**Mini caged quadcopter with Wi-Fi camera**

**Who and why**
- Gift houses order small flying toys from us and give them away with a customer's logo.
- They want a palm-sized caged quadcopter that a beginner can fly in an office or living room, with live pictures on a phone.

**Volume and cost**
- 50,000 a year, under several brands.
- Works cost at most US$9 for the craft alone.

**Must fit**
- Gift tray: 90 × 80 × 28 mm, everything included.
- Our present 2.4 GHz gamepad. Its throttle springs back to the middle, and the craft must then hold its height.
- Our present USB charging lead: 4.2 V, 0.15 A, charger inside, two poles at 1.25 mm pitch, moulded plug 6.3 × 4.5 mm.
- Logo: one plain area of 15 × 10 mm, seen from above.

**Performance**
- Mass at most 30 g.
- 4 minutes' hover with video on one charge.
- VGA picture, at least 20 frames a second.
- In the open: control at 20 m, picture at 15 m.

**Safety and handling**
- An 8.5 mm rod, a child's fingertip, must not reach a turning propeller from any side.
- Withstands a 20 N push on its back and a 20 N sideways knock on a cage.
- The owner can replace a broken propeller at home.
- Used dry, in still air, at 0 to 40 °C.
- Battery to IEC 62133-2 and UN 38.3.

**Making it**
- We have a toolroom, presses, moulding and blow-moulding machines, thermoforming, welding, printing, electronics assembly and packing. Regular suppliers cover castings, turned parts, springs, wire, foam, circuit boards, motors and batteries.

## Design

## What has to be held up

The pieces come to 25 g, and the guard rings below the blades take about 6 % of the thrust, so each rotor gives 6.6 gf in hover. The other loads are a 20 N push on the back and a 20 N knock on a cage. Four minutes of hover sets the battery, and the battery sets the body.

| Choice | Taken | Alternative | Why it loses |
|---|---|---|---|
| Motor | Brushed coreless, 6 × 15 mm, direct | 8.5 × 20 mm of the same kind | 2.7 times the volume, so about 4.5 g against 1.7 g each: 11 g more in all, and the craft passes 30 g |
| | | Brushless | Needs a three-phase drive for each motor; a brushed one needs a transistor and a diode, which suits US$9 |
| Propeller | 26 mm | 30 mm, which also fits the tray | See below |
| Cell | On edge | Flat | Its rounded corners would stand 16.7 mm from the rotor axes, but the belly's inner wall stands at 18.9 mm |
| Closing the cages | Screws | Welding | The owner could not change a propeller |

A 30 mm propeller needs cages about 12 % larger, or some 1.1 g more plastic. After lifting that, it saves about 0.4 W of the 5.5 W at the shafts. But torque rises by about a fifth, and the loss in the windings goes from 1.6 W (4 × 0.74² A² × 0.72 ohm) to about 2.3 W. I stay at 26 mm.

## Thrust from one small cell

The motor gives 22,000 rpm a volt, or 0.43 mN m an ampere. I estimate hover at 40,900 rpm and 0.74 A a motor, which is 0.32 mN m against 0.4 rated.

At full throttle the cell gives 4.3 A. Behind 0.18 ohm of cell, plugs and switch, 2.9 V is left. Less 1 A × 0.72 ohm, that turns the motor at over 47,000 rpm. Thrust goes with speed squared: (47,000 / 40,900)² = 1.3 times the weight. Torque is then 0.43 mN m, slightly above the rating, so full throttle is for bursts. The motor's own two bushes carry the rotor.

The cell is a 180 mAh, 30C pouch, good for 5.4 A. The controller holds the current to 4.5 A, and the cell's protection board trips at 6 A. Hover with video takes an estimated 8.5 W, or 2.64 A at the 3.22 V left behind the 0.18 ohm. That loss, and a tenth of the charge left unused, leave 78 % of the energy: 0.18 Ah × 3.7 V × 78 % / 8.5 W = 3.7 minutes, short of the four.

## A body that fits between four circles

The rotors stand on a 42.4 × 37 mm pattern. Between the cages a four-pointed star is left, and everything else goes there in layers:

- belly floor, from 2.4 to 3.4 mm above the ground
- cell, 14 mm high, between two foam pads squeezed to 0.4 mm each
- flight board, from 18.2 to 19 mm
- video board, from 21 to 21.8 mm
- 2 mm of room, then the 1.2 mm back, at 25 mm

The cell lies close under the flight board, so that board carries parts below only beside it. The video parts go on a second board above it, joined by a plug. Two screws pass through both into the frame.

The motor pods double as legs. Each can rests on a ledge 2 mm above the ground and is gripped by crush ribs 5.8 mm across. Three ribs grip near its foot and three about 8 mm higher, so it stands upright.

## Guarding the blades without choking them

Each cage has a 1 mm wall of 15.3 mm inner radius, about 2 mm outside the blade tips. Over it lie three round bars each way, 1.1 mm thick at 8.7 mm pitch. The openings are 7.6 mm, so the 8.5 mm rod cannot pass. But a rounded end, like a fingertip's, dips 2.2 mm below the middles of the bars, and the tops of the blades turn about there. The bars must be set closer or the propellers lower. The side windows are 5 to 6 mm high.

Below, three thin spokes and the motor's arm lie under the middle bars, where they shade little more air. Alone they would leave gaps of 10.8 mm between pod and hoop, 2.3 mm more than the rod, and a child's finger could reach a turning blade. So a ring of 10 mm radius, 1.1 mm wide and 1.2 mm high, crosses them and leaves no opening wider than 7.6 mm. A second grid would close the underside too, but with more mass and drag.

The four rings weigh 0.3 g. Each covers 61 mm² of the 531 mm² under its propeller. At the disc the air has a quarter of the disc's loading as its pressure, so at a drag coefficient of 2 the ring takes 2 × 61 / 531 / 4 = 6 % of the thrust. The ring lies some 5 mm lower, where the air is about 1.36 times as fast; that would make it 6 % × 1.36² = 11 %, and hover about 3.4 minutes instead of the 3.7 reckoned with 6 %. What it really takes has to be measured.

## Two mouldings, no slides

At 50,000 a year, moulding is the clear choice for the large pieces. Slides would add cost to both tools, so the craft is split at 15.3 mm height and each half is drawn straight up and down.

- **Shell:** the tool parts through the middle of the round bars, so they have no undercut. Steel from above forms the tops of the screw bosses, so no boss lies under a bar.
- **Frame:** the tool parts level with the seat. Pins from above form the motor bores and the lead channels.

Sixteen 1.2 × 4 mm screws enter from below, which leaves the back plain for the logo.

| Piece | Count | Material | Process |
|---|---|---|---|
| Lower frame | 1 | ABS | injection moulded |
| Upper shell | 1 | ABS | injection moulded |
| Propellers | 2 of each hand | PP | injection moulded |
| Flight board, video board | 1 each | FR4, 0.8 mm | etched, placed, reflowed |
| Cell pad | 2 | adhesive foam | die-cut |

ABS is stiff and takes print. PP bends when a blade strikes something. A blade of about 0.035 g, centred 7.4 mm out, pulls with 6 N at 47,000 rpm; over 2 mm² at its root that is 3 MPa, which PP carries easily.

## Holding height, sending pictures, charging

A sprung throttle means that the craft must know its height, so the flight board carries a barometer beside the inertial sensor. The camera compresses its own frames: 30 kB × 25 a second is 6 Mbit/s. The Wi-Fi aerial is a sleeved lead that leaves the belly on the left; the control aerial hangs inside the right tip. Three vents open the belly's floor.

The charging socket sits in the tail under the power switch. Its return is closed only while the switch is off, so the craft cannot run while it charges. The cell's thermistor bars charging outside 0 to 45 °C.

## Leads, assembly and opening it again

Motor leads turn under the ledge, rise in a hollow fin, run along the open arm and enter through notches. Motors, cell and aerial have plugs, so nothing is soldered in the craft.

1. Press in the motors; fit the aerial from below; stick in the cell.
2. Lay in the flight board and plug in the motors and the cell.
3. Add the video board with its camera, then the two board screws, and plug in the aerial.
4. Press on the propellers. One dot on hub and spoke marks a clockwise one, two dots an anticlockwise one.
5. Lower the shell and drive the sixteen screws.

## Check against the brief

The model does not yet have the changes called for before release: it still has the 180 mAh cell, the present bars over the blades and the sharp corner beside the screw ear, with the shell not yet cut back there.

| Target | Verdict |
|---|---|
| 90 × 80 × 28 mm | Met: 79 × 70 × 25 mm with the aerial |
| 30 g | To be weighed with the larger cell: 25 g with the present one, which steel screws and filled boards may bring to 27 g |
| 4 minutes | Missed by sum: 3.7 at 25 g, and about 3.2 at 27 g, where hover takes 9.5 W; less still if the guard rings take more than 6 % of the thrust. Before release the cell must hold more than 180 mAh; how much has to be worked out from the measured thrust, and it may cost a larger belly and some of the 3 g left below 30 g |
| VGA, 20 frames/s | To be tested; the camera gives 25 |
| 20 m control, 15 m picture | To be tested |
| Holds height with the gamepad | To be tested |
| Charging lead | To be tested: two poles at 1.25 mm and a slot for the plug, but its moulding must stop at the board's edge, 0.8 mm short of the socket |
| Logo 15 × 10 mm | Met: the back is plain, and curves by 0.06 mm there; the area's corners lie 19.2 mm from the rotor axes, and the cages' openings end at 16.5 mm |
| 8.5 mm rod | Missed from above by a rounded end: it dips 4.25 − √(4.8² − 4.35²) = 2.2 mm below the middles of the bars, which leaves no clearance to the blades. Before release the bars must be set closer or the propellers lower. Below, openings of at most 7.6 mm stop it short of the blades, as do the side windows, at most 6 mm high |
| 20 N on the back | To be tested: 30 MPa in the back as a 15 mm strip over 21.5 mm; ABS yields at about 42 |
| 20 N knock | Missed by sum: about 32 MPa estimated in the hoop, but about 60 at one sharp corner beside a screw ear, above the 42 at which ABS yields. Before release the frame must be thickened and rounded at that corner, and the shell cut back to clear it, until the stress stays below yield, and the knock then tested |
| Propeller change | To be tested: it takes sixteen screws, and the propeller must pull off its shaft before the motor, also only pressed in, leaves its pod; if not, the motor needs a firmer hold |
| 0 to 40 °C | To be tested |
| Battery standards | To be tested; the cell is bought with its protection |
| US$9 | Not costed; brushed motors and tools without slides serve it, but parts, moulding and assembly must be priced before release |

Other weak spots: thrust falls to 1.2 times the weight as the cell runs down, and lower still with steel screws, filled boards and the larger cell, or if the guard rings take more than 6 %, the cell is stuck in, and the small charging socket is made for only some tens of matings. The thrust left on a nearly empty cell must be measured at the final weight. As every flight needs a charge, the socket must give way to a longer-lived one that takes the present lead, unless the buyer, still to be asked, needs only so few charges.

design.py (build123d, millimetres) builds the pieces and their assembly, and ends with product, the parts list, where each made piece names the folder of its shop programs. Its other words: bodies: what moves as one, the first standing still; joins: how the copies of a body hold; joints: a tree, each at 0 in the pose drawn; holds_by: the pair that keeps a setting, or hand, or load; flexible: thin and springy; stops: copies that meet at the end of a range; cables: drawn only; order: each copy with the way it comes from, and how far; show: about six seconds of the product at work; yearly: how many are made in a year; spec: the ratings, loads, sizes and flows of such a product; drives: what moves each axis; balances: it walks, flies, swims or balances. Part 1 of 2:

FILE: design.py
"""Caged micro quadcopter with a Wi-Fi camera. The nose points to -y, the craft's left side to +x."""
import functools
import math

from build123d import *


# Layout. Angles round a cage are given for the one at +x, +y; the others are its mirror images.
ROTOR_X, ROTOR_Y = 21.2, 18.5
ROTOR = (ROTOR_X, ROTOR_Y)
DIAGONAL = math.degrees(math.atan2(ROTOR_Y, ROTOR_X))
HEIGHT, DOME_R = 25, 700  # the whole top is one shallow dome
SEAT_Z = 15.3  # the upper shell stands on the lower frame here
WALL, DRAFT, GAP = 1, 0.75, 0.2
FIT, BOND = 0.1, 0.05  # play of what is located, and a glue line
BACK_T, SKIRT_T = 1.2, 0.9

# Cages
RING_R, RING_BORE_R = 16.3, 15.3  # at the foot of the posts
RING_MID_R = (RING_R + RING_BORE_R) / 2
TOP_HOOP_H, TOP_ROUND = 2, 0.45
LOW_HOOP_Z, LOW_HOOP_H, LOW_HOOP_W, LOW_HOOP_ROUND = 14.3, 2.3, 1.4, 0.6
WINDOWS = [(-51.5, 16), (36.5, 97), (118, 168.5)]  # between the posts
WINDOW_ROUND = 0.7
POST_Z = 14.1
GRID_PITCH, GRID_SINK = 8.7, 0.65
GRID_BAR_D = 1.1  # the least that fills in ABS
BRIDGE_X, BRIDGE_T, STAY_D = 25, 1.2, 1.2
BOSS_D, BOSS_TOP_Z = 3, 18.3
RING_BOSS_R, BODY_BOSS_R = 14.7, 15.4
RING_BOSS_ANGLES, BODY_BOSS_ANGLE = (-61.5, 26.5, 107), 200.5
RECESS_W, RECESS_DEPTH = 3.4, 0.02
EAR_D = 3
LINK_R, LINK_W = 13.7, 1  # the lower hoop runs on as a straight link behind each post, whose foot stays a full wall thick
SCREW_D, SCREW_HEAD_D, SCREW_HEAD_H, SCREW_TIP = 1.2, 2.3, 1, 0.3
PILOT_D, CLEAR_D = 0.95, 1.4  # for 1.2 thread-forming screws
CAGE_SCREW_L = 4
BOARD_SCREW_L = 7

# Body: a star between the four cages
BODY_R, BODY_X, BODY_Y = 16.5, 15, 21.2
TIP_ROUND, WAIST_ROUND, CORNER_ROUND = 1.5, 8, 0.5
WAIST_ANGLE = 194  # where a cage's wall runs into the body
SKIRT_Y, SKIRT_Z, SKIRT_RIB_D = 10.8, 19.3, 1.1
BELLY_R, BELLY_X, BELLY_Y, BELLY_Z, BELLY_ROUND = 17.9, 11.8, 15.3, 2.4, 0.7
VENT_W, VENTS = 1.2, [(-7.6, 0, 6), (-5.2, 0, 11), (5.2, -4.6, 4.5)]  # x, y, length, in the belly's floor
LEAD_IN = 0.3

# Pods, spokes and arms
POD_R, POD_KNEE_R, POD_FOOT_R, POD_KNEE_Z = 4.1, 3.95, 3.7, 4
POD_BORE, POD_MOUTH = 6.1, 6.35
POD_SLOT_W, POD_SLOT_H = 2.4, 10
LEDGE_Z, LEDGE_T = 2, 1.4
GRIP_D, GRIP_W, GRIP_RAMP = 5.8, 0.35, 1  # crush ribs, 0.2 tight on the 6 mm can
GRIP_RIBS = [((0, 102, -102), 4), ((30, 135, -120), 12)]  # angles and top: three stand on the ledge, three over the slots
POD_LUG_ANGLE, POD_LUG_W, POD_LUG_Z, POD_LUG_SLOT_H = -45, 3.2, 17.6, 14.2  # a lug beside the can's top, over the outer slot
SPOKE_T, SPOKE_ROOT_Z, SPOKE_CROWN, SPOKE_BLEND = 1.1, 10.2, 0.3, 1.2
GUARD_R, GUARD_H = 10, 1.2  # a ring across spokes and arm, which leaves no opening wider than 7.6
NOTCH_RIB = 0.4  # the arm's walls run on up the body
PIP_D, PIP_H, PIP_PITCH, PIP_AT = 0.6, 0.15, 1.2, 5.6  # one dot marks a clockwise propeller and its spoke, two the others
ARM_W, ARM_Z, CHANNEL_W = 3.6, 11.7, 1.6
FIN_TOP_R, FIN_FOOT_R = 6.9, 5.9

# Coreless motor 6 x 15
MOTOR_D, MOTOR_L, MOTOR_NOSE_D = 6, 15, 2.2
SHAFT_D, SHAFT_OUT = 0.8, 4
MOTOR_Z = LEDGE_Z + MOTOR_L
MOTOR_KV, MOTOR_OHMS, MOTOR_RPM = 22000, 0.72, 47000  # rpm a volt, winding, full throttle under its propeller

# Propellers: z = 0 is the top of the hub
HUB_D, HUB_H, STEM_D, STEM_END = 3.8, 2.6, 2.6, 3.6
HUB_CAP, HUB_VENT_D = 0.5, 0.4  # the shaft's end stops on the cap
HUB_DIMPLE_D = 1
HUB_BORE, HUB_GRIP = 0.85, 0.7  # three crush flats, 0.1 tight on the 0.8 shaft
PROP_R, PROP_Z, BLADES = 13, MOTOR_Z + SHAFT_OUT + HUB_CAP, 3
BLADE_CAMBER = 0.5
BLADE_CORNERS = [((0.8, 0.6), 0), ((7.5, 2.3), 12), ((PROP_R, 1.8), 1.4), ((PROP_R, -1.2), 1.4), ((6.6, -4.6), 2), ((0.8, -1.1), 0)]  # corner, radius
BLADE_T = 0.8  # what fills in PP
BLADE_ROWS = [  # radius, height, blade angle, trailing and leading edge
    (0.5, -1, 30.5, -1.3, 0.8), (2.7, -1.1, 28, -2.6, 1.3), (4.9, -1.15, 25, -3.8, 1.8), (7.1, -1.2, 22, -4.5, 2.3),
    (9.3, -1.35, 20, -3.5, 2.3), (11.5, -1.5, 18.5, -2.2, 2.1), (13.7, -1.65, 17, -1.1, 1.9)]
AEROFOIL = [(0, 0.3), (0.07, 0.72), (0.18, 0.98), (0.5, 1), (0.84, 1), (0.94, 0.85), (1, 0.45)]  # share of the chord from the trailing edge, share of the thickness
BLADE_CHORD = (-5.5, -1, 3.5)

# Boards
BOARD_T, FLIGHT_Z = 0.8, 18.2
SPACER_H, SPACER_D, SPIGOT_D, SPIGOT_L = 2, 2.5, 1.9, 0.6
FLIGHT_TOP = FLIGHT_Z + BOARD_T
VIDEO_Z = FLIGHT_TOP + SPACER_H
VIDEO_TOP = VIDEO_Z + BOARD_T
BOARD_GAP, BOARD_ROUND = 0.3, 0.6
BOARD_SCREW_X, BOARD_BOSS_D, BOARD_PILOT_DEPTH = 12.2, 2.6, 4.2
PEG_ANGLE, PEG_T, PEG_W = 243.5, 0.9, 1.3  # four pegs on the frame's walls locate the flight board
FLIGHT_FRONT_Y, VIDEO_FRONT_Y, VIDEO_REAR_Y = -12, -14, 14
LEAD_NOTCH_R, LEAD_NOTCH_W, LEAD_NOTCH_SHIFT = 19.6, 2.2, 0.4  # the motor leads rise through open notches
COAX_ANGLE, COAX_R, COAX_NOTCH_W = 236, 18.7, 1.2  # and so does the aerial's
MOTOR_WIRE_D, CELL_WIRE_D, COAX_D = 0.5, 0.7, 0.8

# Plugs and sockets: all but the camera's are pressed home from above
PLUG_GRIP = 0.04  # by which a plug spreads its socket
LEAD_PITCH, LEAD_SOCKET_L, LEAD_SOCKET_H, LEAD_SOCKET_SIDE, LEAD_H = 1.2, 4.5, 1.55, 1.5, 0.85  # Molex Pico-EZmate
LEAD_MOUTH, LEAD_BACK, LEAD_WALL, LEAD_FLOOR = 2.5, 0.9, 0.45, 0.2  # its mouth lies that far before its lands' middle
MOTOR_SOCKET_AT, CELL_SOCKET_Y, CELL_WAYS = (7.2, 2.85), -8.7, 4
STACK_Y, STACK_SOCKET, STACK_PLUG = 11.6, (6.6, 2.9, 1.95), (5.5, 1.85, 1.15)  # Hirose DF40, 20 ways
FLAT_SOCKET_Y, FLAT_SOCKET, FLAT_MOUTH = -11.3, (6.6, 3.2, 1), 1.9  # Hirose FH26, 17 ways
COAX_SOCKET_W, COAX_RING_D, COAX_SOCKET_H, COAX_PLUG_H, COAX_PLUG_L = 2, 1.5, 0.6, 1.2, 2.4  # I-PEX MHF4

# Cell, on edge between two pads, with its leads toward the nose
CELL_T, CELL_L, CELL_H = 8, 21, 14  # the pouch at its largest, in the middle of the belly
CELL_HEAD_W, CELL_HEAD_L = 5.5, 2  # its protection board
PAD_W, PAD_L, PAD_ROUND, PAD_T, PAD_SQUEEZE = 5, 14, 1, 0.6, 0.2
CELL_Z = BELLY_Z + WALL + PAD_T - PAD_SQUEEZE
CELL_LEAD_Z = 7

# Camera
CAMERA_W, CAMERA_L = 6.5, 3.4
BARREL_D, BARREL_L, LENS_D, LENS_GAP = 5.2, 2, 1.6, 0.15
CAMERA_Y, CAMERA_Z = -(BODY_Y - WALL - 0.2), SEAT_Z + CAMERA_W / 2
SADDLE_Z = 16.9
CAMERA_WALL_W, CAMERA_WALL_H, KEEPER_T, KEEPER_L = 5.5, 4.5, 1.1, 2.4  # the wall that it is glued to; ribs in the back keep it and the switch down
FLAT_CABLE_W, FLAT_CABLE_T, FLAT_CABLE_LAP = 5.4, 0.15, 2

# Tail: slide switch (PCM12 land pattern) above the flight board, charge socket (Molex PicoBlade, 2 poles) below it
SWITCH_Y, SWITCH_W, SWITCH_L, SWITCH_H, SWITCH_FRONT = 17.9, 6.7, 2.8, 1.4, 1.7  # from the middle of its lands
SWITCH_TAILS, SWITCH_TABS, SWITCH_TAB_W = (2.25, -0.75, -2.25), (-0.78, 1.43), 7.7
SWITCH_PEG_D, SWITCH_PEG_PITCH, SWITCH_PEG_Y, SWITCH_HOLE_D = 0.75, 3, 0.33, 0.9
LEVER_W, LEVER_H, LEVER_OUT, SWITCH_TRAVEL = 1.3, 1, 3.3, 1.5
TAIL_W, TAIL_FROM_Y, TAIL_Y = 8.95, 16.35, 20.05  # the flight board widens under the switch
SOCKET_Y, SOCKET_W, SOCKET_L, SOCKET_H, SOCKET_FRONT = 14.8, 4.25, 5.5, 3.5, 4.45  # from its pins
SOCKET_PITCH, SOCKET_PIN_D, SOCKET_HOLE_D = 1.25, 0.32, 0.5
PLUG_W, PLUG_H = 6.3, 4.5  # the charging lead's moulded plug

# Aerials
AERIAL_AT, AERIAL_ANGLE = (7, 0.9, 4.4), -38  # root of the sleeve, 6 deep in a groove under the belly
AERIAL_HOLE_D = 3  # its plug goes up through the floor
SLEEVE_D, SLEEVE_L, WHIP_D = 1.2, 23.4, 0.3
WHIP_WAY = [(SLEEVE_L, 0, 0), (27, -1, -0.3), (34, -2.4, -0.7), (41.5, -3.8, -1.1), (48.5, -7.3, -1.7)]
COAX_BEND_R = 3 * COAX_D
COIL_AT, COIL_R, COIL_WIRE_D, COIL_PITCH, COIL_TURNS, COIL_LEG = (-10, 2), 1, 0.4, 2.5, 4, 3.2  # the control aerial hangs in the belly's right tip
COIL_ANGLE = 145  # from its axis to its leg

UP = (Align.CENTER, Align.CENTER, Align.MIN)
DOWN = (Align.CENTER, Align.CENTER, Align.MAX)
BOSSES = [(RING_BOSS_R, angle, RING_BORE_R) for angle in RING_BOSS_ANGLES] + [(BODY_BOSS_R, BODY_BOSS_ANGLE, BODY_R)]  # radius, angle, its wall
QUADRANTS = [(1, -1), (-1, -1), (-1, 1), (1, 1)]  # front left, front right, rear right, rear left
SPIN = [-1, 1, -1, 1]  # +1: anticlockwise from above
PIPS = {-1: 1, 1: 2}


def polar(radius, angle):
    """A point at that radius and angle from the rotor at +x, +y."""
    return (ROTOR_X + radius * math.cos(math.radians(angle)), ROTOR_Y + radius * math.sin(math.radians(angle)))


def radial(radius, angle, z):
    """A level plane at such a point, with x pointing away from the rotor."""
    return Plane((*polar(radius, angle), z), x_dir=(math.cos(math.radians(angle)), math.sin(math.radians(angle)), 0), z_dir=(0, 0, 1))


def four(shape):
    """A shape at the cage at +x, +y, and its three mirror images."""
    across = shape.mirror(Plane.YZ)
    return [shape, across, shape.mirror(Plane.XZ), across.mirror(Plane.XZ)]


def drafted(plan, height, angle=DRAFT):
    """A level sketch drawn up (or down) by height, narrowing on its way."""
    way = Vector(0, 0, math.copysign(1, height))
    with BuildPart() as prism:
        extrude(plan, abs(height), dir=way)
        draft(prism.faces().filter_by(lambda face: abs(face.normal_at().Z) < 0.5), Plane(plan.face().center(), z_dir=way), angle)
    return prism.part


def dome(sink=0):
    """All that lies more than sink under the top."""
    with BuildPart() as ball:
        with Locations((0, 0, HEIGHT - DOME_R)):
            Sphere(DOME_R - sink, rotation=(0, 90, 0))
    return ball.part


def dome_z(radius):
    return HEIGHT - radius ** 2 / (2 * DOME_R)


def hoop_plane(sink):
    """The tilted plane of a cage's top rim, lowered by sink, with x along the diagonal."""
    normal = Vector(ROTOR_X, ROTOR_Y, DOME_R)
    return Plane((*ROTOR, dome_z(math.hypot(*ROTOR, RING_MID_R)) - sink), x_dir=Vector(-ROTOR_Y, ROTOR_X, 0).cross(normal), z_dir=normal)


def sector(inner, outer, start, end, z=0):
    with BuildSketch(Plane.XY.offset(z)) as band:
        with BuildLine():
            CenterArc(ROTOR, inner, start, end - start)
            CenterArc(ROTOR, outer, start, end - start)
            Line(polar(inner, start), polar(outer, start))
            Line(polar(inner, end), polar(outer, end))
        make_face()
    return band.sketch


def star(radius, half_x, half_y, z=0, corner=0):
    """A rectangle less a circle about each rotor."""
    with BuildSketch(Plane.XY.offset(z)) as plan:
        Rectangle(2 * half_x, 2 * half_y)
        with GridLocations(2 * ROTOR_X, 2 * ROTOR_Y, 2, 2):
            Circle(radius, mode=Mode.SUBTRACT)
        if corner:
            fillet([v for v in plan.vertices() if abs(v.X) > half_x - 1e-6 or abs(v.Y) > half_y - 1e-6], corner)
    return plan.sketch


def shell_outline():
    with BuildSketch(Plane.XY.offset(POST_Z)) as plan:
        with GridLocations(2 * ROTOR_X, 2 * ROTOR_Y, 2, 2):
            Circle(RING_R)
        Rectangle(2 * ROTOR_X, 2 * BODY_Y)
        Rectangle(2 * BRIDGE_X, 2 * ROTOR_Y)
        fillet([v for v in plan.vertices() if abs(abs(v.Y) - BODY_Y) < 1e-6 or abs(abs(v.X) - BRIDGE_X) < 1e-6], CORNER_ROUND)
    return plan.sketch


def air_way():
    """The opening of the two cages at +x, which join between the body's tip and the bridge."""
    bridge, last = BRIDGE_X - BRIDGE_T, WINDOWS[-1][1] - 2
    first = -math.degrees(math.acos((bridge - ROTOR_X) / RING_BORE_R))
    tip = 360 - math.degrees(math.acos((BODY_X - ROTOR_X) / BODY_R))
    with BuildSketch(Plane.XY.offset(POST_Z - 0.1)) as plan:
        with BuildLine():
            Line((bridge, 0), polar(RING_BORE_R, first))
            CenterArc(ROTOR, RING_BORE_R, first, last - first)
            Line(polar(RING_BORE_R, last), polar(BODY_R, WAIST_ANGLE))
            CenterArc(ROTOR, BODY_R, WAIST_ANGLE, tip - WAIST_ANGLE)
            Polyline(polar(BODY_R, tip), (BODY_X, 0), (bridge, 0))
        make_face()
        for corner, radius in ((polar(RING_BORE_R, first), CORNER_ROUND), (polar(BODY_R, WAIST_ANGLE), WAIST_ROUND), (polar(BODY_R, tip), TIP_ROUND)):
            fillet(plan.vertices().sort_by_distance((*corner, 0))[0], radius)
        mirror(about=Plane.XZ)
    return plan.sketch


def window(start, end):
    with BuildPart() as cut:
        add(drafted(sector(RING_BORE_R - 2, RING_R + 1, start, end, POST_Z - 0.1), HEIGHT - POST_Z))
        split(bisect_by=hoop_plane(TOP_HOOP_H), keep=Keep.BOTTOM)
        fillet(cut.faces().sort_by(Axis.Z)[-1].edges().filter_by(GeomType.LINE), WINDOW_ROUND)
    return cut.part


def grid():
    """Three round bars each way, ending in the walls of one cage."""
    plane = hoop_plane(GRID_SINK)
    with BuildPart() as bars:
        for across in (plane.x_dir, plane.y_dir):
            with BuildSketch(Plane(plane.origin, x_dir=across, z_dir=across.cross(plane.z_dir))):
                with GridLocations(GRID_PITCH, 0, 3, 1):
                    Circle(GRID_BAR_D / 2)
            extrude(amount=1.25 * RING_R, both=True)
        with BuildSketch(Plane.XY.offset(SKIRT_Z)):
            add(air_way().moved(Pos(0, 0, 0.1 - POST_Z)))
            offset(amount=WALL / 2)
            split(bisect_by=Plane.XZ.offset(-STAY_D / 2), keep=Keep.BOTTOM)
        extrude(amount=HEIGHT, mode=Mode.INTERSECT)
    return bars.part


def boss(radius, angle, wall):
    with BuildSketch(radial(radius, angle, BOSS_TOP_Z)) as plan:
        Circle(BOSS_D / 2)
        Rectangle(BOSS_D, BOSS_D, align=(Align.MIN, Align.CENTER))
        with Locations((-radius, 0)):
            Circle(wall + WALL * 0.7, mode=Mode.INTERSECT)
    return drafted(plan.sketch, SEAT_Z - BOSS_TOP_Z)


def recess(radius, angle, wall):
    """The room above a boss, which leaves a faint flat on its wall."""
    with BuildSketch(radial(wall + RECESS_DEPTH, angle, BOSS_TOP_Z)) as plan:
        Rectangle(wall - radius + RECESS_W / 2, RECESS_W, align=(Align.MAX, Align.CENTER))
        fillet(plan.vertices().group_by(Axis.X)[0], BOSS_D / 2)
    return drafted(plan.sketch, HEIGHT + 1 - BOSS_TOP_Z, -DRAFT)


def upright_slot(width, top, corner, y):
    """A slot through the nose or tail wall, open downward."""
    with BuildPart() as slot:
        with BuildSketch(Plane.XZ.offset(-y)) as face:
            with Locations((0, top)):
                Trapezoid(width + 0.15, top - POST_Z + 1, 90 - DRAFT, align=(Align.CENTER, Align.MAX))
            fillet(face.vertices().group_by(Axis.Y)[-1], corner)
        extrude(amount=WALL, both=True)
    return slot.part


@functools.cache
def make_upper_shell():
    with BuildPart() as shell:
        add(drafted(shell_outline(), HEIGHT - POST_Z + 1, -DRAFT))
        opening = drafted(air_way(), HEIGHT - POST_Z + 1)
        add([opening, opening.mirror(Plane.YZ)], mode=Mode.SUBTRACT)
        add(dome(), mode=Mode.INTERSECT)
        fillet(shell.faces().filter_by(GeomType.SPHERE).edges(), TOP_ROUND)
        for start, end in WINDOWS:
            add(four(window(start, end)), mode=Mode.SUBTRACT)

        # Bead under each middle grid bar, then the room under the back
        with Locations(*[(sx * x, sy * y, SEAT_Z) for x, y in [polar(BODY_R + 0.05, DIAGONAL + 180)] for sx, sy in QUADRANTS]):
            Cone(SKIRT_RIB_D / 2 - 0.1, SKIRT_RIB_D / 2, dome_z(BODY_X) - GRID_SINK - SEAT_Z, align=UP)
        with BuildPart(mode=Mode.SUBTRACT):
            add(drafted(star(BODY_R + SKIRT_T, BODY_X - SKIRT_T, BODY_Y - WALL, POST_Z - 0.1, CORNER_ROUND), HEIGHT - POST_Z + 1))
            add(dome(BACK_T), mode=Mode.INTERSECT)

        # The skirt ends above the flight board amidships, and on the frame's floor at nose and tail
        with BuildSketch(Plane.YZ) as relief:
            with Locations((0, SKIRT_Z)):
                Trapezoid(2 * SKIRT_Y + 0.2, SKIRT_Z - POST_Z + 1, 89, align=(Align.CENTER, Align.MAX))
            fillet(relief.vertices().group_by(Axis.Y)[-1], WINDOW_ROUND)
        extrude(amount=BODY_X + 1, both=True, mode=Mode.SUBTRACT)
        with Locations((0, 0, SEAT_Z)):
            Box(2 * BODY_X, 2 * (BODY_Y - WALL) + 0.1, 2, align=DOWN, mode=Mode.SUBTRACT)
        add(four(extrude(sector(RING_BORE_R - 1, BODY_R + GAP, WINDOWS[-1][1] - 2, 180, SEAT_Z), 2, dir=(0, 0, -1), mode=Mode.PRIVATE)), mode=Mode.SUBTRACT)

        # Room for the switch's tabs, and a rib over the switch and the camera
        with BuildSketch(Plane.XY.offset(POST_Z - 0.1), mode=Mode.PRIVATE) as tabs:
            with Locations((0, BODY_Y - WALL - 0.05)):
                RectangleRounded(TAIL_W + 3 * FIT, BODY_Y - WALL - TAIL_FROM_Y + FIT, CORNER_ROUND, align=(Align.CENTER, Align.MAX))
        add(drafted(tabs.sketch, FLIGHT_TOP + SWITCH_H - POST_Z, 0.5), mode=Mode.SUBTRACT)
        for y, top in ((SWITCH_Y + SWITCH_FRONT - SWITCH_L / 2, FLIGHT_TOP + SWITCH_H), (CAMERA_Y + CAMERA_L / 2, SEAT_Z + CAMERA_W)):
            root = dome_z(y) - BACK_T + GAP
            with BuildSketch(Plane((0, y, root)), mode=Mode.PRIVATE) as keeper:
                Rectangle(KEEPER_L, KEEPER_T)
            add(drafted(keeper.sketch, top + FIT - root))

        # Lens slot in the nose; socket and switch slots in the tail, whose sides back up the lever
        add(upright_slot(BARREL_D + 2 * GAP, CAMERA_Z + BARREL_D / 2 + LENS_GAP, BARREL_D / 2 + LENS_GAP, WALL / 2 - BODY_Y), mode=Mode.SUBTRACT)
        add(upright_slot(PLUG_W + 2 * GAP, FLIGHT_Z + (PLUG_H - SOCKET_H) / 2 + GAP, 0.3, BODY_Y - WALL / 2), mode=Mode.SUBTRACT)
        add(upright_slot(LEVER_W + SWITCH_TRAVEL + 2 * FIT, FLIGHT_TOP + SWITCH_H + GAP, 0.3, BODY_Y - WALL / 2), mode=Mode.SUBTRACT)

        # Screw bosses, and a notch in each post for the frame's ear
        for radius, angle, wall in BOSSES:
            add(four(boss(radius, angle, wall)))
            add(four(recess(radius, angle, wall)), mode=Mode.SUBTRACT)
        for angle in RING_BOSS_ANGLES:
            with BuildPart(mode=Mode.PRIVATE) as notch:
                with Locations(radial(RING_MID_R, angle, SEAT_Z)):
                    Box(2, EAR_D + 2 * GAP, 2, align=DOWN)
            add(four(notch.part), mode=Mode.SUBTRACT)
        with Locations(*[(x, y, SEAT_Z) for x, y in screw_places()]):
            Cylinder(PILOT_D / 2, BOSS_TOP_Z - SEAT_Z, align=UP, mode=Mode.SUBTRACT)
            Cone(PILOT_D / 2 + LEAD_IN, PILOT_D / 2, LEAD_IN, align=UP, mode=Mode.SUBTRACT)

        # Grids, and a stay from each tip of the back to its bridge
        add(four(grid()))
        root, end = (Vector(x, 0, dome_z(x) - STAY_D / 2 - 0.1) for x in (BODY_X - WALL / 2, BRIDGE_X - BRIDGE_T / 2))
        with BuildSketch(Plane(root, z_dir=end - root)):
            Circle(STAY_D / 2)
        mirror(extrude(amount=(end - root).length), about=Plane.YZ)
    return shell.part


def screw_places():
    return [(sx * x, sy * y) for sx, sy in QUADRANTS for x, y in (polar(radius, angle) for radius, angle, _ in BOSSES)]


def pod():
    """A motor pod with its three spokes, its guard ring and its arm, which points to -x."""
    with BuildPart() as leg:
        with BuildSketch(Plane.XZ):
            Polygon((0, SPOKE_ROOT_Z), (POD_R - 0.5, SPOKE_ROOT_Z), (RING_MID_R, LOW_HOOP_Z + 0.25), (RING_MID_R, SEAT_Z), (0, SEAT_Z), align=None)
        revolve(axis=Axis.Z)
        with BuildSketch(Plane.XY.offset(SEAT_Z), mode=Mode.PRIVATE) as spokes:
            Rectangle(SPOKE_T, 2 * RING_R)
            Rectangle(RING_R, SPOKE_T, align=(Align.MIN, Align.CENTER))
            Circle(POD_KNEE_R)
            fillet([v for v in spokes.vertices() if abs(math.hypot(v.X, v.Y) - POD_KNEE_R) < 1e-6], SPOKE_BLEND)
        add(drafted(spokes.sketch, SPOKE_ROOT_Z - SEAT_Z - 1), mode=Mode.INTERSECT)
        with BuildSketch(Plane.XZ) as barrel:
            with BuildLine():
                Polyline((POD_FOOT_R, 0), (0, 0), (0, SEAT_Z), (POD_R, SEAT_Z))
                side = Line((POD_R, SEAT_Z), (POD_KNEE_R, POD_KNEE_Z))
                TangentArc(side @ 1, (POD_FOOT_R, 0), tangent=side % 1)
            make_face()
            fillet(barrel.vertices().sort_by_distance((POD_FOOT_R, 0, 0))[0], 0.3)
        revolve(axis=Axis.Z)
        add(along_arm(ARM_W, [(0, 0), (-FIN_FOOT_R, 0), (-FIN_TOP_R, ARM_Z), (-BELLY_R - WALL / 2, ARM_Z), (-BELLY_R - WALL / 2, SEAT_Z), (0, SEAT_Z)]))

        # The guard ring; the leads' channel is cut through it later
        with BuildSketch(Plane.XZ):
            with Locations((GUARD_R, SEAT_Z)):
                Trapezoid(SPOKE_T, GUARD_H, 90 - DRAFT, rotation=180, align=(Align.CENTER, Align.MIN))
        revolve(axis=Axis.Z)

        # The spokes' rounded tops, and the lug
        with BuildSketch(*[Plane.YZ.rotated((0, 0, angle)).offset(POD_R - GAP) for angle in (-90, 0, 90)]):
            with BuildLine():
                crown = ThreePointArc((-SPOKE_T / 2, SEAT_Z), (0, SEAT_Z + SPOKE_CROWN), (SPOKE_T / 2, SEAT_Z))
                Line(crown @ 1, crown @ 0)
            make_face()
        extrude(amount=RING_MID_R - POD_R)
        with BuildPart():
            with BuildSketch(Plane.YZ.rotated((0, 0, POD_LUG_ANGLE))) as lug:
                with Locations((0, SEAT_Z)):
                    Rectangle(POD_LUG_W, POD_LUG_Z - SEAT_Z, align=(Align.CENTER, Align.MIN))
                fillet(lug.vertices().group_by(Axis.Y)[-1], WALL)
            extrude(amount=POD_R)
            Cylinder(POD_R, POD_LUG_Z, align=UP, mode=Mode.INTERSECT)
            Cylinder(POD_MOUTH / 2 + LEAD_IN / 2, POD_LUG_Z, align=UP, mode=Mode.SUBTRACT)

        # Four slots beside the ledge, and the hollow under it
        with BuildPart(mode=Mode.SUBTRACT):
            for angle in range(POD_LUG_ANGLE, POD_LUG_ANGLE + 360, 90):
                with BuildSketch():
                    with PolarLocations(POD_R, 1, angle):
                        Rectangle(POD_R, POD_SLOT_W)
                extrude(amount=POD_LUG_SLOT_H if angle == POD_LUG_ANGLE else POD_SLOT_H, taper=DRAFT)
            with Locations((0, 0, LEDGE_Z - LEDGE_T)):
                Cylinder(GRIP_D / 2, SEAT_Z, align=UP, mode=Mode.SUBTRACT)
            Cylinder(GRIP_D / 2 - 0.15, LEDGE_Z - LEDGE_T, align=UP)
    return leg.part


def along_arm(width, outline):
    """A side outline, that wide at the arm's top, with draft on its flanks."""
    with BuildPart() as bar:
        with BuildSketch(Plane.XZ) as side:
            Polygon(*outline[::-1], align=None)
            fillet([v for v in side.vertices() if -BODY_R < v.X < -POD_R], CORNER_ROUND)
        extrude(amount=width, both=True)
        with BuildSketch(Plane.YZ):
            with Locations((0, SEAT_Z)):
                Trapezoid(width, SEAT_Z, 90 - DRAFT, rotation=180, align=(Align.CENTER, Align.MIN))
        extrude(amount=2 * RING_R, both=True, mode=Mode.INTERSECT)
    return bar.part


def pod_room():
    """The motor's bore, and the way of its leads under the ledge, up the fin and along the arm."""
    floor, end = ARM_Z + WALL, -BELLY_R - 2 * WALL
    with BuildPart() as room:
        with BuildSketch(Plane.XZ):
            Polygon((0, LEDGE_Z), (POD_BORE / 2, LEDGE_Z), (POD_MOUTH / 2, SEAT_Z - LEAD_IN), (POD_MOUTH / 2 + LEAD_IN / 2, SEAT_Z), (0, SEAT_Z), align=None)
        revolve(axis=Axis.Z)
        for angles, top in GRIP_RIBS:
            with BuildSketch(*[Plane.XZ.rotated((0, 0, angle)) for angle in angles]):
                Polygon((POD_MOUTH / 2, LEDGE_Z), (POD_MOUTH / 2, top + GRIP_RAMP), (GRIP_D / 2, top), (GRIP_D / 2, LEDGE_Z), align=None)
            extrude(amount=GRIP_W / 2, both=True, mode=Mode.SUBTRACT)
        add(along_arm(CHANNEL_W, [(0.7, -1), (WALL - FIN_FOOT_R, -1), (WALL - FIN_TOP_R, floor), (end, floor), (end, SEAT_Z + 1), (0.7, SEAT_Z + 1)]))
    return room.part


def aerial_plane():
    """Across the aerial's sleeve at its root, with x pointing down."""
    return Plane(AERIAL_AT, x_dir=(0, 0, -1), z_dir=Vector(1, 0, 0).rotate(Axis.Z, AERIAL_ANGLE))


def arch(width):
    """A round-topped way along the aerial's sleeve, from its root out of the belly and down to the floor."""
    with BuildPart() as way:
        with BuildSketch(aerial_plane()):
            Circle(width / 2)
            Rectangle(AERIAL_AT[2], width, align=(Align.MIN, Align.CENTER))
        extrude(amount=BELLY_X)
    return way.part


def belly_room():
    with BuildPart() as room:
        add(drafted(star(BELLY_R + WALL, BELLY_X - WALL, BELLY_Y - WALL, SEAT_Z, CORNER_ROUND), BELLY_Z + WALL - SEAT_Z))
        fillet(room.faces().sort_by(Axis.Z)[0].edges(), WALL / 4)
        add(arch(SLEEVE_D + 2 * BOND + 2 * WALL), mode=Mode.SUBTRACT)
    return room.part


def frame_rooms():
    """The hollows of the lower frame that open upward."""
    with BuildPart() as pilots:
        with Locations((0, 0, FLIGHT_Z)), GridLocations(2 * BOARD_SCREW_X, 0, 2, 1):
            Cone(PILOT_D / 2 - 0.04, PILOT_D / 2 + 0.02, BOARD_PILOT_DEPTH, align=DOWN)
            Cone(PILOT_D / 2, PILOT_D / 2 + LEAD_IN, LEAD_IN, align=DOWN)
    with BuildPart() as cradle:  # the charge socket's
        with BuildSketch(Plane.XZ.offset(-BODY_Y)):
            half, floor = SOCKET_W / 2 + FIT, FLIGHT_Z - SOCKET_H - BOND
            with BuildLine():
                Polyline((0, floor), (half, floor), (half + BOND, FLIGHT_Z - LEAD_IN), (half + LEAD_IN, FLIGHT_Z), (0, FLIGHT_Z))
                mirror(about=Plane.YZ)
            make_face()
        extrude(amount=BODY_Y - CELL_L / 2, dir=(0, -1, 0))
    return [belly_room(), cradle.part, *pilots.solids(), *four(radial(0, DIAGONAL, 0).location * pod_room())]


def low_hoop():
    """One lower hoop. It runs on at full height behind each post, where it carries an ear."""
    play = math.degrees(GAP / RING_MID_R)
    outer, bridge = RING_BORE_R - FIT, BRIDGE_X - BRIDGE_T - GAP
    side = -math.degrees(math.acos((bridge - LINK_W - ROTOR_X) / outer))
    with BuildPart() as hoop:
        # Links, cut back for the posts and down to the seat for the bosses
        for angle in RING_BOSS_ANGLES:
            with BuildSketch(radial(0, angle, LOW_HOOP_Z)):
                Circle(RING_MID_R)
                split(bisect_by=Plane.YZ.offset(LINK_R))
            extrude(amount=LOW_HOOP_H - FIT)
            with Locations(radial(RING_BOSS_R, angle, SEAT_Z)):
                Box(2 * BOSS_D, BOSS_D + 2 * FIT, LOW_HOOP_H, align=UP, mode=Mode.SUBTRACT)
        with BuildSketch(Plane.XY.offset(LOW_HOOP_Z)):
            for (_, start), (end, _) in zip([(None, RING_BOSS_ANGLES[0]), *WINDOWS], WINDOWS):
                add(sector(outer, RING_R, start - play, end + play))
            add(sector(LINK_R - WALL, RING_R, -120, RING_BOSS_ANGLES[0]))
        extrude(amount=LOW_HOOP_H, mode=Mode.SUBTRACT)
        for start, end in WINDOWS:
            with BuildSketch(Plane((*ROTOR, 0), x_dir=radial(0, start + play, 0).x_dir, z_dir=-radial(0, start + play, 0).y_dir)):
                with Locations((RING_R, LOW_HOOP_Z)):
                    RectangleRounded(LOW_HOOP_W, LOW_HOOP_H, LOW_HOOP_ROUND, align=(Align.MAX, Align.MIN))
            revolve(axis=Axis((*ROTOR, 0), (0, 0, 1)), revolution_arc=end - start - 2 * play)

        # Ears, and the ties to the bridge and to the body
        with BuildSketch(Plane.XY.offset(LOW_HOOP_Z)):
            add(sector(outer - LINK_W, outer, side, RING_BOSS_ANGLES[0]))
            with Locations((bridge, 0)):
                Rectangle(LINK_W, polar(outer - LINK_W, side)[1], align=(Align.MAX, Align.MIN))
                Rectangle(bridge - BODY_X + WALL / 2, STAY_D / 2, align=(Align.MAX, Align.MIN))
            add(sector(RING_R - LOW_HOOP_W + 0.05, RING_R - 0.05, WINDOWS[-1][1] - 5, BODY_BOSS_ANGLE))
            add(sector(RING_BORE_R + 0.05, BODY_R + WALL, 175, BODY_BOSS_ANGLE))
            with Locations(*[polar(radius, angle) for radius, angle, _ in BOSSES]):
                Circle(EAR_D / 2)
            for angle in RING_BOSS_ANGLES:
                with Locations(radial(RING_BOSS_R, angle, 0).location):
                    Rectangle(RING_R - 0.05 - RING_BOSS_R, EAR_D, align=(Align.MIN, Align.CENTER))
        extrude(amount=SEAT_Z - LOW_HOOP_Z)
    return hoop.part


def peg():
    with BuildPart() as lug:
        with BuildSketch(radial(BODY_R + WALL / 2, PEG_ANGLE, FLIGHT_Z)):
            RectangleRounded(PEG_T, PEG_W, 0.4)
        extrude(amount=BOARD_T + FIT)
        chamfer(lug.faces().sort_by(Axis.Z)[-1].edges(), GAP)
    return lug.part


@functools.cache
def make_lower_frame():
    with BuildPart() as frame:
        # Belly, floor, and the walls and pegs that carry the flight board
        add(drafted(star(BELLY_R, BELLY_X, BELLY_Y, LOW_HOOP_Z, 1), BELLY_Z - LOW_HOOP_Z))
        fillet(frame.faces().sort_by(Axis.Z)[0].edges(), BELLY_ROUND)
        extrude(star(BODY_R, BODY_X, BODY_Y - WALL - GAP, LOW_HOOP_Z, TIP_ROUND), SEAT_Z - LOW_HOOP_Z, dir=(0, 0, 1))
        with BuildSketch(Plane.XY.offset(SEAT_Z), mode=Mode.PRIVATE) as walls:
            add(star(BODY_R, BODY_X, BODY_Y - WALL - GAP, corner=TIP_ROUND))
            add(star(BODY_R + WALL, BODY_X - WALL, BODY_Y, corner=CORNER_ROUND), mode=Mode.SUBTRACT)
            Rectangle(2 * BODY_X + 2, 2 * (SKIRT_Y - 0.3), mode=Mode.INTERSECT)
            for angle in (0, 180):
                with PolarLocations(BOARD_SCREW_X, 1, angle):
                    Circle(BOARD_BOSS_D / 2)
                    Rectangle(BODY_X - WALL / 2 - BOARD_SCREW_X, BOARD_BOSS_D, align=(Align.MIN, Align.CENTER))
            for angle in (DIAGONAL, -DIAGONAL):  # notches for the motor leads, each between two ribs
                with PolarLocations(math.hypot(*ROTOR) - BODY_R, 2, angle):
                    RectangleRounded(2 * NOTCH_RIB, ARM_W - FIT, LEAD_IN)
                Rectangle(2 * BODY_X, CHANNEL_W, rotation=angle, mode=Mode.SUBTRACT)
        add([drafted(wall, FLIGHT_Z - SEAT_Z) for wall in walls.sketch.faces()])
        add(four(peg()))
        with Locations((0, 0, FLIGHT_Z - BOARD_PILOT_DEPTH - WALL)), GridLocations(2 * BOARD_SCREW_X, 0, 2, 1):
            Cone(BOARD_BOSS_D / 2 - 0.1, BOARD_BOSS_D / 2, 2 * WALL, align=UP)

        # Saddle for the lens, and the wall behind the camera
        with Locations((0, 0.1 - BODY_Y, LOW_HOOP_Z)):
            Box(BARREL_D, 2 * WALL, SEAT_Z - LOW_HOOP_Z, align=(Align.CENTER, Align.MIN, Align.MIN))
        with BuildSketch(Plane.XZ.offset(BODY_Y - 0.1)):
            with Locations((0, SEAT_Z)):
                Rectangle(BARREL_D, SADDLE_Z - SEAT_Z, align=(Align.CENTER, Align.MIN))
            with Locations((0, CAMERA_Z)):
                Circle(BARREL_D / 2 + BOND, mode=Mode.SUBTRACT)
        extrude(amount=-WALL)
        with BuildSketch(Plane((0, CAMERA_Y + CAMERA_L + BOND, SEAT_Z)), mode=Mode.PRIVATE) as backing:
            Rectangle(CAMERA_WALL_W, WALL, align=(Align.CENTER, Align.MIN))
        add(drafted(backing.sketch, CAMERA_WALL_H, 0.5))
        chamfer(frame.edges().filter_by(Axis.X).sort_by_distance((0, CAMERA_Y + CAMERA_L, SEAT_Z + CAMERA_WALL_H))[0], LEAD_IN)

        # Cradle round the charge socket, whose cheeks carry the board under the switch
        with BuildSketch(Plane((0, BELLY_Y - WALL / 2, SEAT_Z)), mode=Mode.PRIVATE) as cradle:
            Rectangle(SOCKET_W + 2 * FIT + 2 * WALL, SOCKET_Y + SOCKET_FRONT + WALL / 2 - BELLY_Y, align=(Align.CENTER, Align.MIN))
        add([drafted(cradle.sketch, z - SEAT_Z) for z in (FLIGHT_Z, FLIGHT_Z - SOCKET_H - WALL)])

        add(four(low_hoop()))
        add(four(radial(0, DIAGONAL, 0).location * pod()))
        add(frame_rooms(), mode=Mode.SUBTRACT)
        with Locations(*[(x, y, LOW_HOOP_Z) for x, y in screw_places()]):
            Cylinder(CLEAR_D / 2, SEAT_Z - LOW_HOOP_Z, align=UP, mode=Mode.SUBTRACT)
        with Locations(*[on_arm(quadrant, -PIP_AT - k * PIP_PITCH, 0, SEAT_Z) for quadrant, spin in zip(QUADRANTS, SPIN) for k in range(PIPS[spin])]):
            Cylinder(PIP_D / 2, SPOKE_CROWN + PIP_H, align=UP)

        # Groove for the aerial's sleeve, the hole for its plug, and the vents
        add(arch(SLEEVE_D + 2 * BOND), mode=Mode.SUBTRACT)
        with BuildSketch(Plane.XY.offset(BELLY_Z)):
            with Locations(tuple(aerial_plane().offset(GAP - AERIAL_HOLE_D / 2).origin)[:2]):
                Circle(AERIAL_HOLE_D / 2)
            for x, y, length in VENTS:
                with Locations((x, y)):
                    SlotOverall(length, VENT_W, rotation=90)
        extrude(amount=WALL, mode=Mode.SUBTRACT)
    return frame.part


def blade_plan():
    with BuildSketch() as plan:
        Polygon(*[corner for corner, _ in BLADE_CORNERS][::-1], align=None)
        for corner, radius in BLADE_CORNERS:
            if radius:
                fillet(plan.vertices().sort_by_distance((*corner, 0))[0], radius)
    return plan.sketch


def camber(row, y):
    """The height of a blade's middle surface."""
    _, height, angle, *_ = row
    rear, middle, _ = BLADE_CHORD
    return height + y * math.tan(math.radians(angle)) - BLADE_CAMBER * ((y - middle) / (rear - middle)) ** 2


def blade():
    """Twisted, cambered aerofoil sections, trimmed to the blade's outline."""
    with BuildPart() as wing:
        for row in BLADE_ROWS:
            radius, _, _, trailing, leading = row
            chord = [(trailing + share * (leading - trailing), thick * BLADE_T / 2) for share, thick in AEROFOIL]
            with BuildSketch(Plane.YZ.offset(radius)):
                with BuildLine():
                    top, bottom = (Spline(*[(y, camber(row, y) + side * half) for y, half in chord]) for side in (1, -1))
                    Line(top @ 0, bottom @ 0)
                    Line(top @ 1, bottom @ 1)
                make_face()
        loft()
        extrude(blade_plan(), 2 * STEM_END, both=True, mode=Mode.INTERSECT)
    return wing.part


@functools.cache
def rotor():
    """An anticlockwise propeller without its marks."""
    with BuildPart() as propeller:
        Cylinder(HUB_D / 2, HUB_H, align=DOWN)
        fillet(propeller.edges().sort_by(Axis.Z)[-1], 0.15)
        Cylinder(STEM_D / 2, STEM_END, align=DOWN)
        wing = blade()
        with PolarLocations(0, BLADES):
            add(wing)
        with BuildSketch(Plane.XY.offset(-HUB_CAP)):
            Circle(HUB_BORE / 2)
            RegularPolygon(HUB_GRIP / 2, 3, major_radius=False, mode=Mode.INTERSECT)
        extrude(amount=-STEM_END, mode=Mode.SUBTRACT)
        CounterSinkHole(HUB_VENT_D / 2, HUB_DIMPLE_D / 2, STEM_END, 130)
        with Locations((0, 0, -STEM_END)):
            Cone(HUB_GRIP / 2 + LEAD_IN, HUB_GRIP / 2 - 0.05, LEAD_IN + 0.05, align=UP, mode=Mode.SUBTRACT)
    return propeller.part


def marked_rotor(spin):
    with BuildPart() as propeller:
        add(rotor() if spin > 0 else rotor().mirror(Plane.XZ))
        with Locations((HUB_D / 4 + GAP, 0, 0)), GridLocations(0, PIP_PITCH, 1, PIPS[spin]):
            Hole(PIP_D / 2, PIP_H)
    return propeller.part


def make_anticlockwise_propeller():
    return marked_rotor(1)


def make_clockwise_propeller():
    return marked_rotor(-1)


def board_plan(front, rear):
    """The room under the back, between those two stations."""
    inset = WALL + BOARD_GAP
    with BuildSketch() as plan:
        add(star(BODY_R + inset, BODY_X - inset, BODY_Y))
        with Locations((0, (front + rear) / 2)):
            Rectangle(2 * BODY_X, rear - front, mode=Mode.INTERSECT)
    return plan.sketch


def notch(angle, reach, width, shift=0):
    """An open slot into the edge of a board, to that radius from the rotor at +x, +y."""
    with BuildSketch(radial(reach, angle, 0)) as plan:
        with Locations((0, shift)):
            RectangleRounded(BODY_R / 2, width, min(width / 2 - 0.05, WALL), align=(Align.MAX, Align.CENTER))
    return plan.sketch


def flight_outline():
    with BuildSketch() as plan:
        add(board_plan(FLIGHT_FRONT_Y, TAIL_Y))
        add(star(BODY_R + 0.2, BODY_X - 0.2, SKIRT_Y - 0.6))  # its edge lies between the two mouldings
        fillet([v for v in plan.vertices() if abs(v.X) > BODY_X - 1], TIP_ROUND)
        fillet([v for v in plan.vertices() if abs(abs(v.Y) - SKIRT_Y + 0.6) < 1e-6 and math.dist((abs(v.X), abs(v.Y)), ROTOR) > BODY_R + WALL], BOARD_ROUND)
        with Locations((0, TAIL_Y)):
            RectangleRounded(TAIL_W, TAIL_Y - TAIL_FROM_Y, LEAD_IN, align=(Align.CENTER, Align.MAX))
        fillet([v for v in plan.vertices() if v.Y < FLIGHT_FRONT_Y + 1e-6 or abs(v.Y - TAIL_FROM_Y) < 1e-6 and abs(v.X) < TAIL_W / 2 - WALL / 2], BOARD_ROUND - FIT)
        add(four(notch(PEG_ANGLE, BODY_R + WALL / 2 + PEG_T / 2 + FIT, PEG_W + 2 * FIT)), mode=Mode.SUBTRACT)
        add(four(notch(DIAGONAL + 180, LEAD_NOTCH_R, LEAD_NOTCH_W, -LEAD_NOTCH_SHIFT)), mode=Mode.SUBTRACT)
        add(notch(COAX_ANGLE, COAX_R + COAX_NOTCH_W / 2, COAX_NOTCH_W), mode=Mode.SUBTRACT)
    return plan.sketch


def make_flight_board():
    with BuildPart() as board:
        with BuildSketch():
            add(flight_outline())
            with GridLocations(2 * BOARD_SCREW_X, 0, 2, 1):
                Circle((SPIGOT_D + FIT) / 2, mode=Mode.SUBTRACT)
            with Locations(COIL_AT):
                Circle(COIL_WIRE_D / 2 + FIT, mode=Mode.SUBTRACT)
            with Locations((0, SWITCH_Y + SWITCH_PEG_Y)), GridLocations(SWITCH_PEG_PITCH, 0, 2, 1):
                Circle(SWITCH_HOLE_D / 2, mode=Mode.SUBTRACT)
            with Locations((0, SOCKET_Y)), GridLocations(SOCKET_PITCH, 0, 2, 1):
                Circle(SOCKET_HOLE_D / 2, mode=Mode.SUBTRACT)
        extrude(amount=BOARD_T)
    return board.part


def make_video_board():
    with BuildPart() as board:
        with BuildSketch() as plan:
            add(board_plan(VIDEO_FRONT_Y, VIDEO_REAR_Y))
            fillet(plan.vertices(), BOARD_ROUND)
            add(notch(COAX_ANGLE, COAX_R + COAX_BEND_R * 0.6, COAX_NOTCH_W), mode=Mode.SUBTRACT)
            with GridLocations(2 * BOARD_SCREW_X, 0, 2, 1):
                Circle(CLEAR_D / 2, mode=Mode.SUBTRACT)
        extrude(amount=BOARD_T)
    return board.part


def lead_plug(ways, grip=PLUG_GRIP):
    """Its leads leave toward -y; the shoulders at its sides key it."""
    width = (ways - 1) * LEAD_PITCH + 2 * (LEAD_SOCKET_SIDE - LEAD_WALL) + grip
    with BuildPart() as plug:
        with BuildSketch(Plane((0, -LEAD_MOUTH, LEAD_FLOOR))):
            Rectangle(width - LEAD_WALL, LEAD_WALL, align=(Align.CENTER, Align.MIN))
            with Locations((0, LEAD_WALL)):
                Rectangle(width, LEAD_SOCKET_L - LEAD_BACK - LEAD_WALL, align=(Align.CENTER, Align.MIN))
        extrude(amount=LEAD_SOCKET_H - LEAD_FLOOR)
    return plug.part


def lead_socket(ways):
    with BuildPart() as socket:
        with Locations((0, -LEAD_MOUTH, 0)):
            Box((ways - 1) * LEAD_PITCH + 2 * LEAD_SOCKET_SIDE, LEAD_SOCKET_L, LEAD_SOCKET_H - FIT, align=(Align.CENTER, Align.MIN, Align.MIN))
        add(lead_plug(ways, 0), mode=Mode.SUBTRACT)
    return socket.part


def make_motor_socket():
    return lead_socket(2)


def make_motor_plug():
    return lead_plug(2)


def make_cell_socket():
    return lead_socket(CELL_WAYS)


def make_cell_plug():
    return lead_plug(CELL_WAYS)


def make_stack_socket():
    with BuildPart() as socket:
        Box(*STACK_SOCKET, align=UP)
        with Locations((0, 0, SPACER_H)):
            Box(STACK_PLUG[0], STACK_PLUG[1] - PLUG_GRIP, STACK_PLUG[2], align=DOWN, mode=Mode.SUBTRACT)
        chamfer(socket.faces().sort_by(Axis.Z)[-1].inner_wires()[0].edges(), LEAD_IN)
    return socket.part

def make_stack_plug():
    with BuildPart() as plug:
        Box(*STACK_PLUG, align=DOWN)
        chamfer(plug.faces().sort_by(Axis.Z)[0].edges(), FIT)
    return plug.part


def make_camera_socket():
    with BuildPart() as socket:
        with Locations((0, -FLAT_MOUTH, 0)):
            Box(*FLAT_SOCKET, align=(Align.CENTER, Align.MIN, Align.MIN))
        with Locations((0, -FLAT_MOUTH, FLAT_SOCKET[2] / 2)):
            Box(FLAT_CABLE_W, 2 * FLAT_CABLE_LAP, FLAT_CABLE_T, mode=Mode.SUBTRACT)
    return socket.part


def make_aerial_socket():
    with BuildPart() as socket:
        Box(COAX_SOCKET_W, COAX_SOCKET_W, GAP, align=UP)
        Cylinder(COAX_RING_D / 2, COAX_SOCKET_H, align=UP)
    return socket.part


def make_aerial_plug():
    """Its lead leaves toward -x."""
    with BuildPart() as plug:
        with Locations((0, 0, COAX_PLUG_H)):
            Cylinder(COAX_SOCKET_W / 2, COAX_PLUG_H - GAP, align=DOWN)
            Box(COAX_PLUG_L, COAX_D + GAP, COAX_D + FIT, align=(Align.MAX, Align.CENTER, Align.MAX))
        Cylinder((COAX_RING_D - PLUG_GRIP) / 2, COAX_SOCKET_H, align=UP, mode=Mode.SUBTRACT)
    return plug.part


def make_cell_pad():
    with BuildPart() as pad:
        with BuildSketch():
            RectangleRounded(PAD_W, PAD_L, PAD_ROUND)
        extrude(amount=PAD_T)
    return pad.part


def make_motor_can():
    with BuildPart() as can:
        Cylinder(MOTOR_D / 2, MOTOR_L, align=DOWN)
        fillet(can.edges().group_by(Axis.Z)[-1], 0.4)
        Cylinder(MOTOR_NOSE_D / 2, 0.5, align=UP)
        with Locations((0, 0, -MOTOR_L)):
            Cylinder(MOTOR_D / 2 - 0.5, 0.4, align=UP, mode=Mode.SUBTRACT)  # the brush cap lies inside the rim
        with PolarLocations(MOTOR_D * 0.3, 3, 90):
            Hole(0.35, 0.6)
        with Locations((0, 0, 0.5)):
            Hole(SHAFT_D / 2 + 0.03, MOTOR_L - 1.5)
    return can.part


def make_motor_shaft():
    with BuildPart() as shaft:
        with Locations((0, 0, SHAFT_OUT)):
            Cylinder(SHAFT_D / 2, SHAFT_OUT + MOTOR_L - 3, align=DOWN)
        chamfer(shaft.edges().group_by(Axis.Z)[-1], 0.1)
    return shaft.part


def make_cell():
    with BuildPart() as cell:
        Box(CELL_T, CELL_L, CELL_H, align=UP)
        fillet(cell.edges(), 1)
    return cell.part


def make_cell_protection():
    with BuildPart() as head:
        with Locations((0, (CELL_L + CELL_HEAD_L) / 2, CELL_H / 2)):
            Box(CELL_HEAD_W, CELL_HEAD_L, CELL_H - 1)
        fillet(head.faces().sort_by(Axis.Y)[-1].edges(), 0.4)
    return head.part


def make_camera():
    with BuildPart() as camera:
        Box(CAMERA_W, CAMERA_L, CAMERA_W, align=(Align.CENTER, Align.MIN, Align.CENTER))
        with BuildSketch(Plane.XZ):
            Circle(BARREL_D / 2)
        extrude(amount=BARREL_L)
        fillet(camera.faces().sort_by(Axis.Y)[0].edges(), 0.35)
        with Locations(Plane.XZ.offset(BARREL_L)):
            CounterSinkHole(LENS_D / 2, LENS_D * 0.8, 1, 120)
    return camera.part


def make_camera_lens():
    with BuildPart() as lens:
        with BuildSketch():
            with BuildLine():
                Polyline((0, 0.15 - BARREL_L), (0, 1 - BARREL_L), (LENS_D / 2, 1 - BARREL_L), (LENS_D / 2, 0.35 - BARREL_L))
                TangentArc((0, 0.15 - BARREL_L), (LENS_D / 2, 0.35 - BARREL_L), tangent=(1, 0))
            make_face()
        revolve(axis=Axis.Y)
    return lens.part


def make_camera_cable():
    """From the camera's back, up into the socket on the video board."""
    slot, mouth = VIDEO_TOP + FLAT_SOCKET[2] / 2 - CAMERA_Z, FLAT_SOCKET_Y - FLAT_MOUTH - CAMERA_Y
    with BuildPart() as cable:
        with BuildSketch(Plane.YZ):
            with BuildLine():
                FilletPolyline((CAMERA_L, CAMERA_W / 2 - 1.2), (CAMERA_L + 0.9, CAMERA_W / 2 - 1.2), (mouth - 1.3, slot), (mouth + FLAT_CABLE_LAP, slot), radius=1)
            trace(line_width=FLAT_CABLE_T)
        extrude(amount=FLAT_CABLE_W / 2, both=True)
    return cable.part


def make_switch_body():
    with BuildPart() as body:
        with Locations((0, SWITCH_FRONT, 0)):
            Box(SWITCH_W, SWITCH_L, SWITCH_H, align=(Align.CENTER, Align.MAX, Align.MIN))
        with Locations((0, SWITCH_FRONT, SWITCH_H / 2)):
            Box(LEVER_W + SWITCH_TRAVEL, 3, LEVER_H + 0.1, mode=Mode.SUBTRACT)
        with BuildSketch():
            with Locations(*[(x, SWITCH_FRONT - SWITCH_L) for x in SWITCH_TAILS]):
                Rectangle(0.4, 0.8, align=(Align.CENTER, Align.MAX))
            with Locations(*[(0, y) for y in SWITCH_TABS]):
                Rectangle(SWITCH_TAB_W, 0.5)
        extrude(amount=0.15)
        with Locations((0, SWITCH_PEG_Y, 0)), GridLocations(SWITCH_PEG_PITCH, 0, 2, 1):
            Cylinder(SWITCH_PEG_D / 2, 0.5, align=DOWN)
    return body.part


def make_switch_lever():
    with BuildPart() as lever:
        with Locations((0, SWITCH_FRONT - 1.45, SWITCH_H / 2)):
            Box(LEVER_W, LEVER_OUT + 1.45, LEVER_H, align=(Align.CENTER, Align.MIN, Align.CENTER))
        chamfer(lever.faces().sort_by(Axis.Y)[-1].edges(), 0.1)
    return lever.part


def make_charge_socket():
    with BuildPart() as socket:
        with Locations((0, SOCKET_FRONT, -SOCKET_H / 2)):
            Box(SOCKET_W, SOCKET_L, SOCKET_H, align=(Align.CENTER, Align.MAX, Align.CENTER))
            Box(SOCKET_W - 0.9, 6, SOCKET_H - 1, mode=Mode.SUBTRACT)
            with GridLocations(SOCKET_PITCH, 0, 2, 1), Locations((0, -2, 0)):
                Box(SOCKET_PIN_D, 2.2, SOCKET_PIN_D)
        with GridLocations(SOCKET_PITCH, 0, 2, 1):
            Cylinder(SOCKET_PIN_D / 2, BOARD_T + WALL, align=UP)
    return socket.part


def make_aerial_sleeve():
    with BuildPart() as sleeve:
        with BuildSketch(Plane.YZ):
            Circle(SLEEVE_D / 2)
        extrude(amount=SLEEVE_L)
        fillet(sleeve.edges().filter_by(GeomType.CIRCLE), 0.2)
    return sleeve.part


def make_aerial_whip():
    with BuildPart() as whip:
        with BuildLine():
            Spline(*WHIP_WAY, tangents=[(1, 0, 0), (1, -0.6, -0.1)])
        with BuildSketch(Plane.YZ.offset(SLEEVE_L)):
            Circle(WHIP_D / 2)
        sweep()
    return whip.part


def make_control_aerial():
    """An open coil that hangs by its straight leg."""
    with BuildPart() as aerial:
        with BuildLine():
            coil = Helix(COIL_PITCH, COIL_TURNS * COIL_PITCH, COIL_R, (-COIL_R, 0, -COIL_LEG - COIL_TURNS * COIL_PITCH))
        with BuildSketch(Plane(coil @ 0, z_dir=coil % 0)):
            Circle(COIL_WIRE_D / 2)
        sweep(is_frenet=True)
        with Locations((0, 0, GAP)):
            Cylinder(COIL_WIRE_D / 2 + BOND, COIL_LEG + GAP + COIL_WIRE_D, align=DOWN)
    return aerial.part


def make_spacer():
    with BuildPart() as spacer:
        Cylinder(SPACER_D / 2, SPACER_H, align=UP)
        Cylinder(SPIGOT_D / 2, SPIGOT_L, align=DOWN)
        Hole(CLEAR_D / 2)
    return spacer.part


def screw(length):
    """Pan-head screw for plastics, with a cross recess and a blunt end."""
    with BuildPart() as pan:
        Cylinder(SCREW_HEAD_D / 2, SCREW_HEAD_H, align=UP)
        fillet(pan.edges().sort_by(Axis.Z)[-1], 0.45)
        with BuildSketch(Plane.XY.offset(SCREW_HEAD_H)):
            Rectangle(1.3, 0.3)
            Rectangle(0.3, 1.3)
        extrude(amount=-0.6, mode=Mode.SUBTRACT)
        Cylinder(SCREW_D / 2, length - SCREW_TIP, align=DOWN)
        with Locations((0, 0, -length)):
            Cone(PILOT_D / 2 - 0.05, SCREW_D / 2, SCREW_TIP, align=UP)
    return pan.part


def make_cage_screw():
    return screw(CAGE_SCREW_L)


def make_board_screw():
    return screw(BOARD_SCREW_L)


def on_arm(quadrant, along, across, z):
    """A point so far from that rotor toward the body, and so far to the side."""
    x, y, _ = radial(0, DIAGONAL, 0).from_local_coords((-along, across, 0))
    return (quadrant[0] * x, quadrant[1] * y, z)


def cable(diameter, finish, way):
    return {"d": diameter, "finish": finish, "through": [["frame", list(place), list(heading)] for place, heading in way]}


def motor_lead(quadrant, side, finish):
    """From the motor's tail under the ledge, up the fin, along the arm with a dip for slack, and up through the board's notch to its plug."""
    across, bend, tail = side * (MOTOR_WIRE_D / 2 + 0.01), 3 * MOTOR_WIRE_D, LEDGE_Z + 0.4
    inward = [-quadrant[0] * ROTOR_X, -quadrant[1] * ROTOR_Y, 0]
    run, dip, up = SEAT_Z - 0.5, ARM_Z + WALL + MOTOR_WIRE_D, [0, 0, 1]
    way = [(0, across, tail, [0, 0, -1]), (2.1, across, tail - 1.9, inward), (4.2, across, tail + 0.1, up), (4.8, across, run - 1.2 * bend, up),
           (4.8 + 1.2 * bend, across, run, inward), (BODY_R - 3 * bend, across, run, inward), (BODY_R, across, dip, inward), (BODY_R + 1.2 * bend, across, dip + 1.2 * bend, up)]
    x, y, z = quadrant[0] * (MOTOR_SOCKET_AT[0] - side * LEAD_PITCH / 2), MOTOR_SOCKET_AT[1] + LEAD_MOUTH, FLIGHT_TOP + LEAD_H
    return cable(MOTOR_WIRE_D, finish, [*[(on_arm(quadrant, *place), heading) for *place, heading in way],
                                        ((x, quadrant[1] * (y + bend), z - bend), up), ((x, quadrant[1] * y, z), (0, -quadrant[1], 0))])


def cell_lead(way, finish):
    """Aslant from low on the cell's head, up in front of it, and back over the board's edge to its plug."""
    x, bend, top = (way - (CELL_WAYS - 1) / 2) * LEAD_PITCH, 3 * CELL_WIRE_D, FLIGHT_TOP + LEAD_H
    mouth = CELL_SOCKET_Y - LEAD_MOUTH
    return cable(CELL_WIRE_D, finish, [((x, -CELL_L / 2 - CELL_HEAD_L, CELL_LEAD_Z), (0, -1, 1)), ((x, mouth - bend, CELL_LEAD_Z + bend), (0, 0, 1)),
                                       ((x, mouth - bend, top - bend), (0, 0, 1)), ((x, mouth, top), (0, 1, 0))])
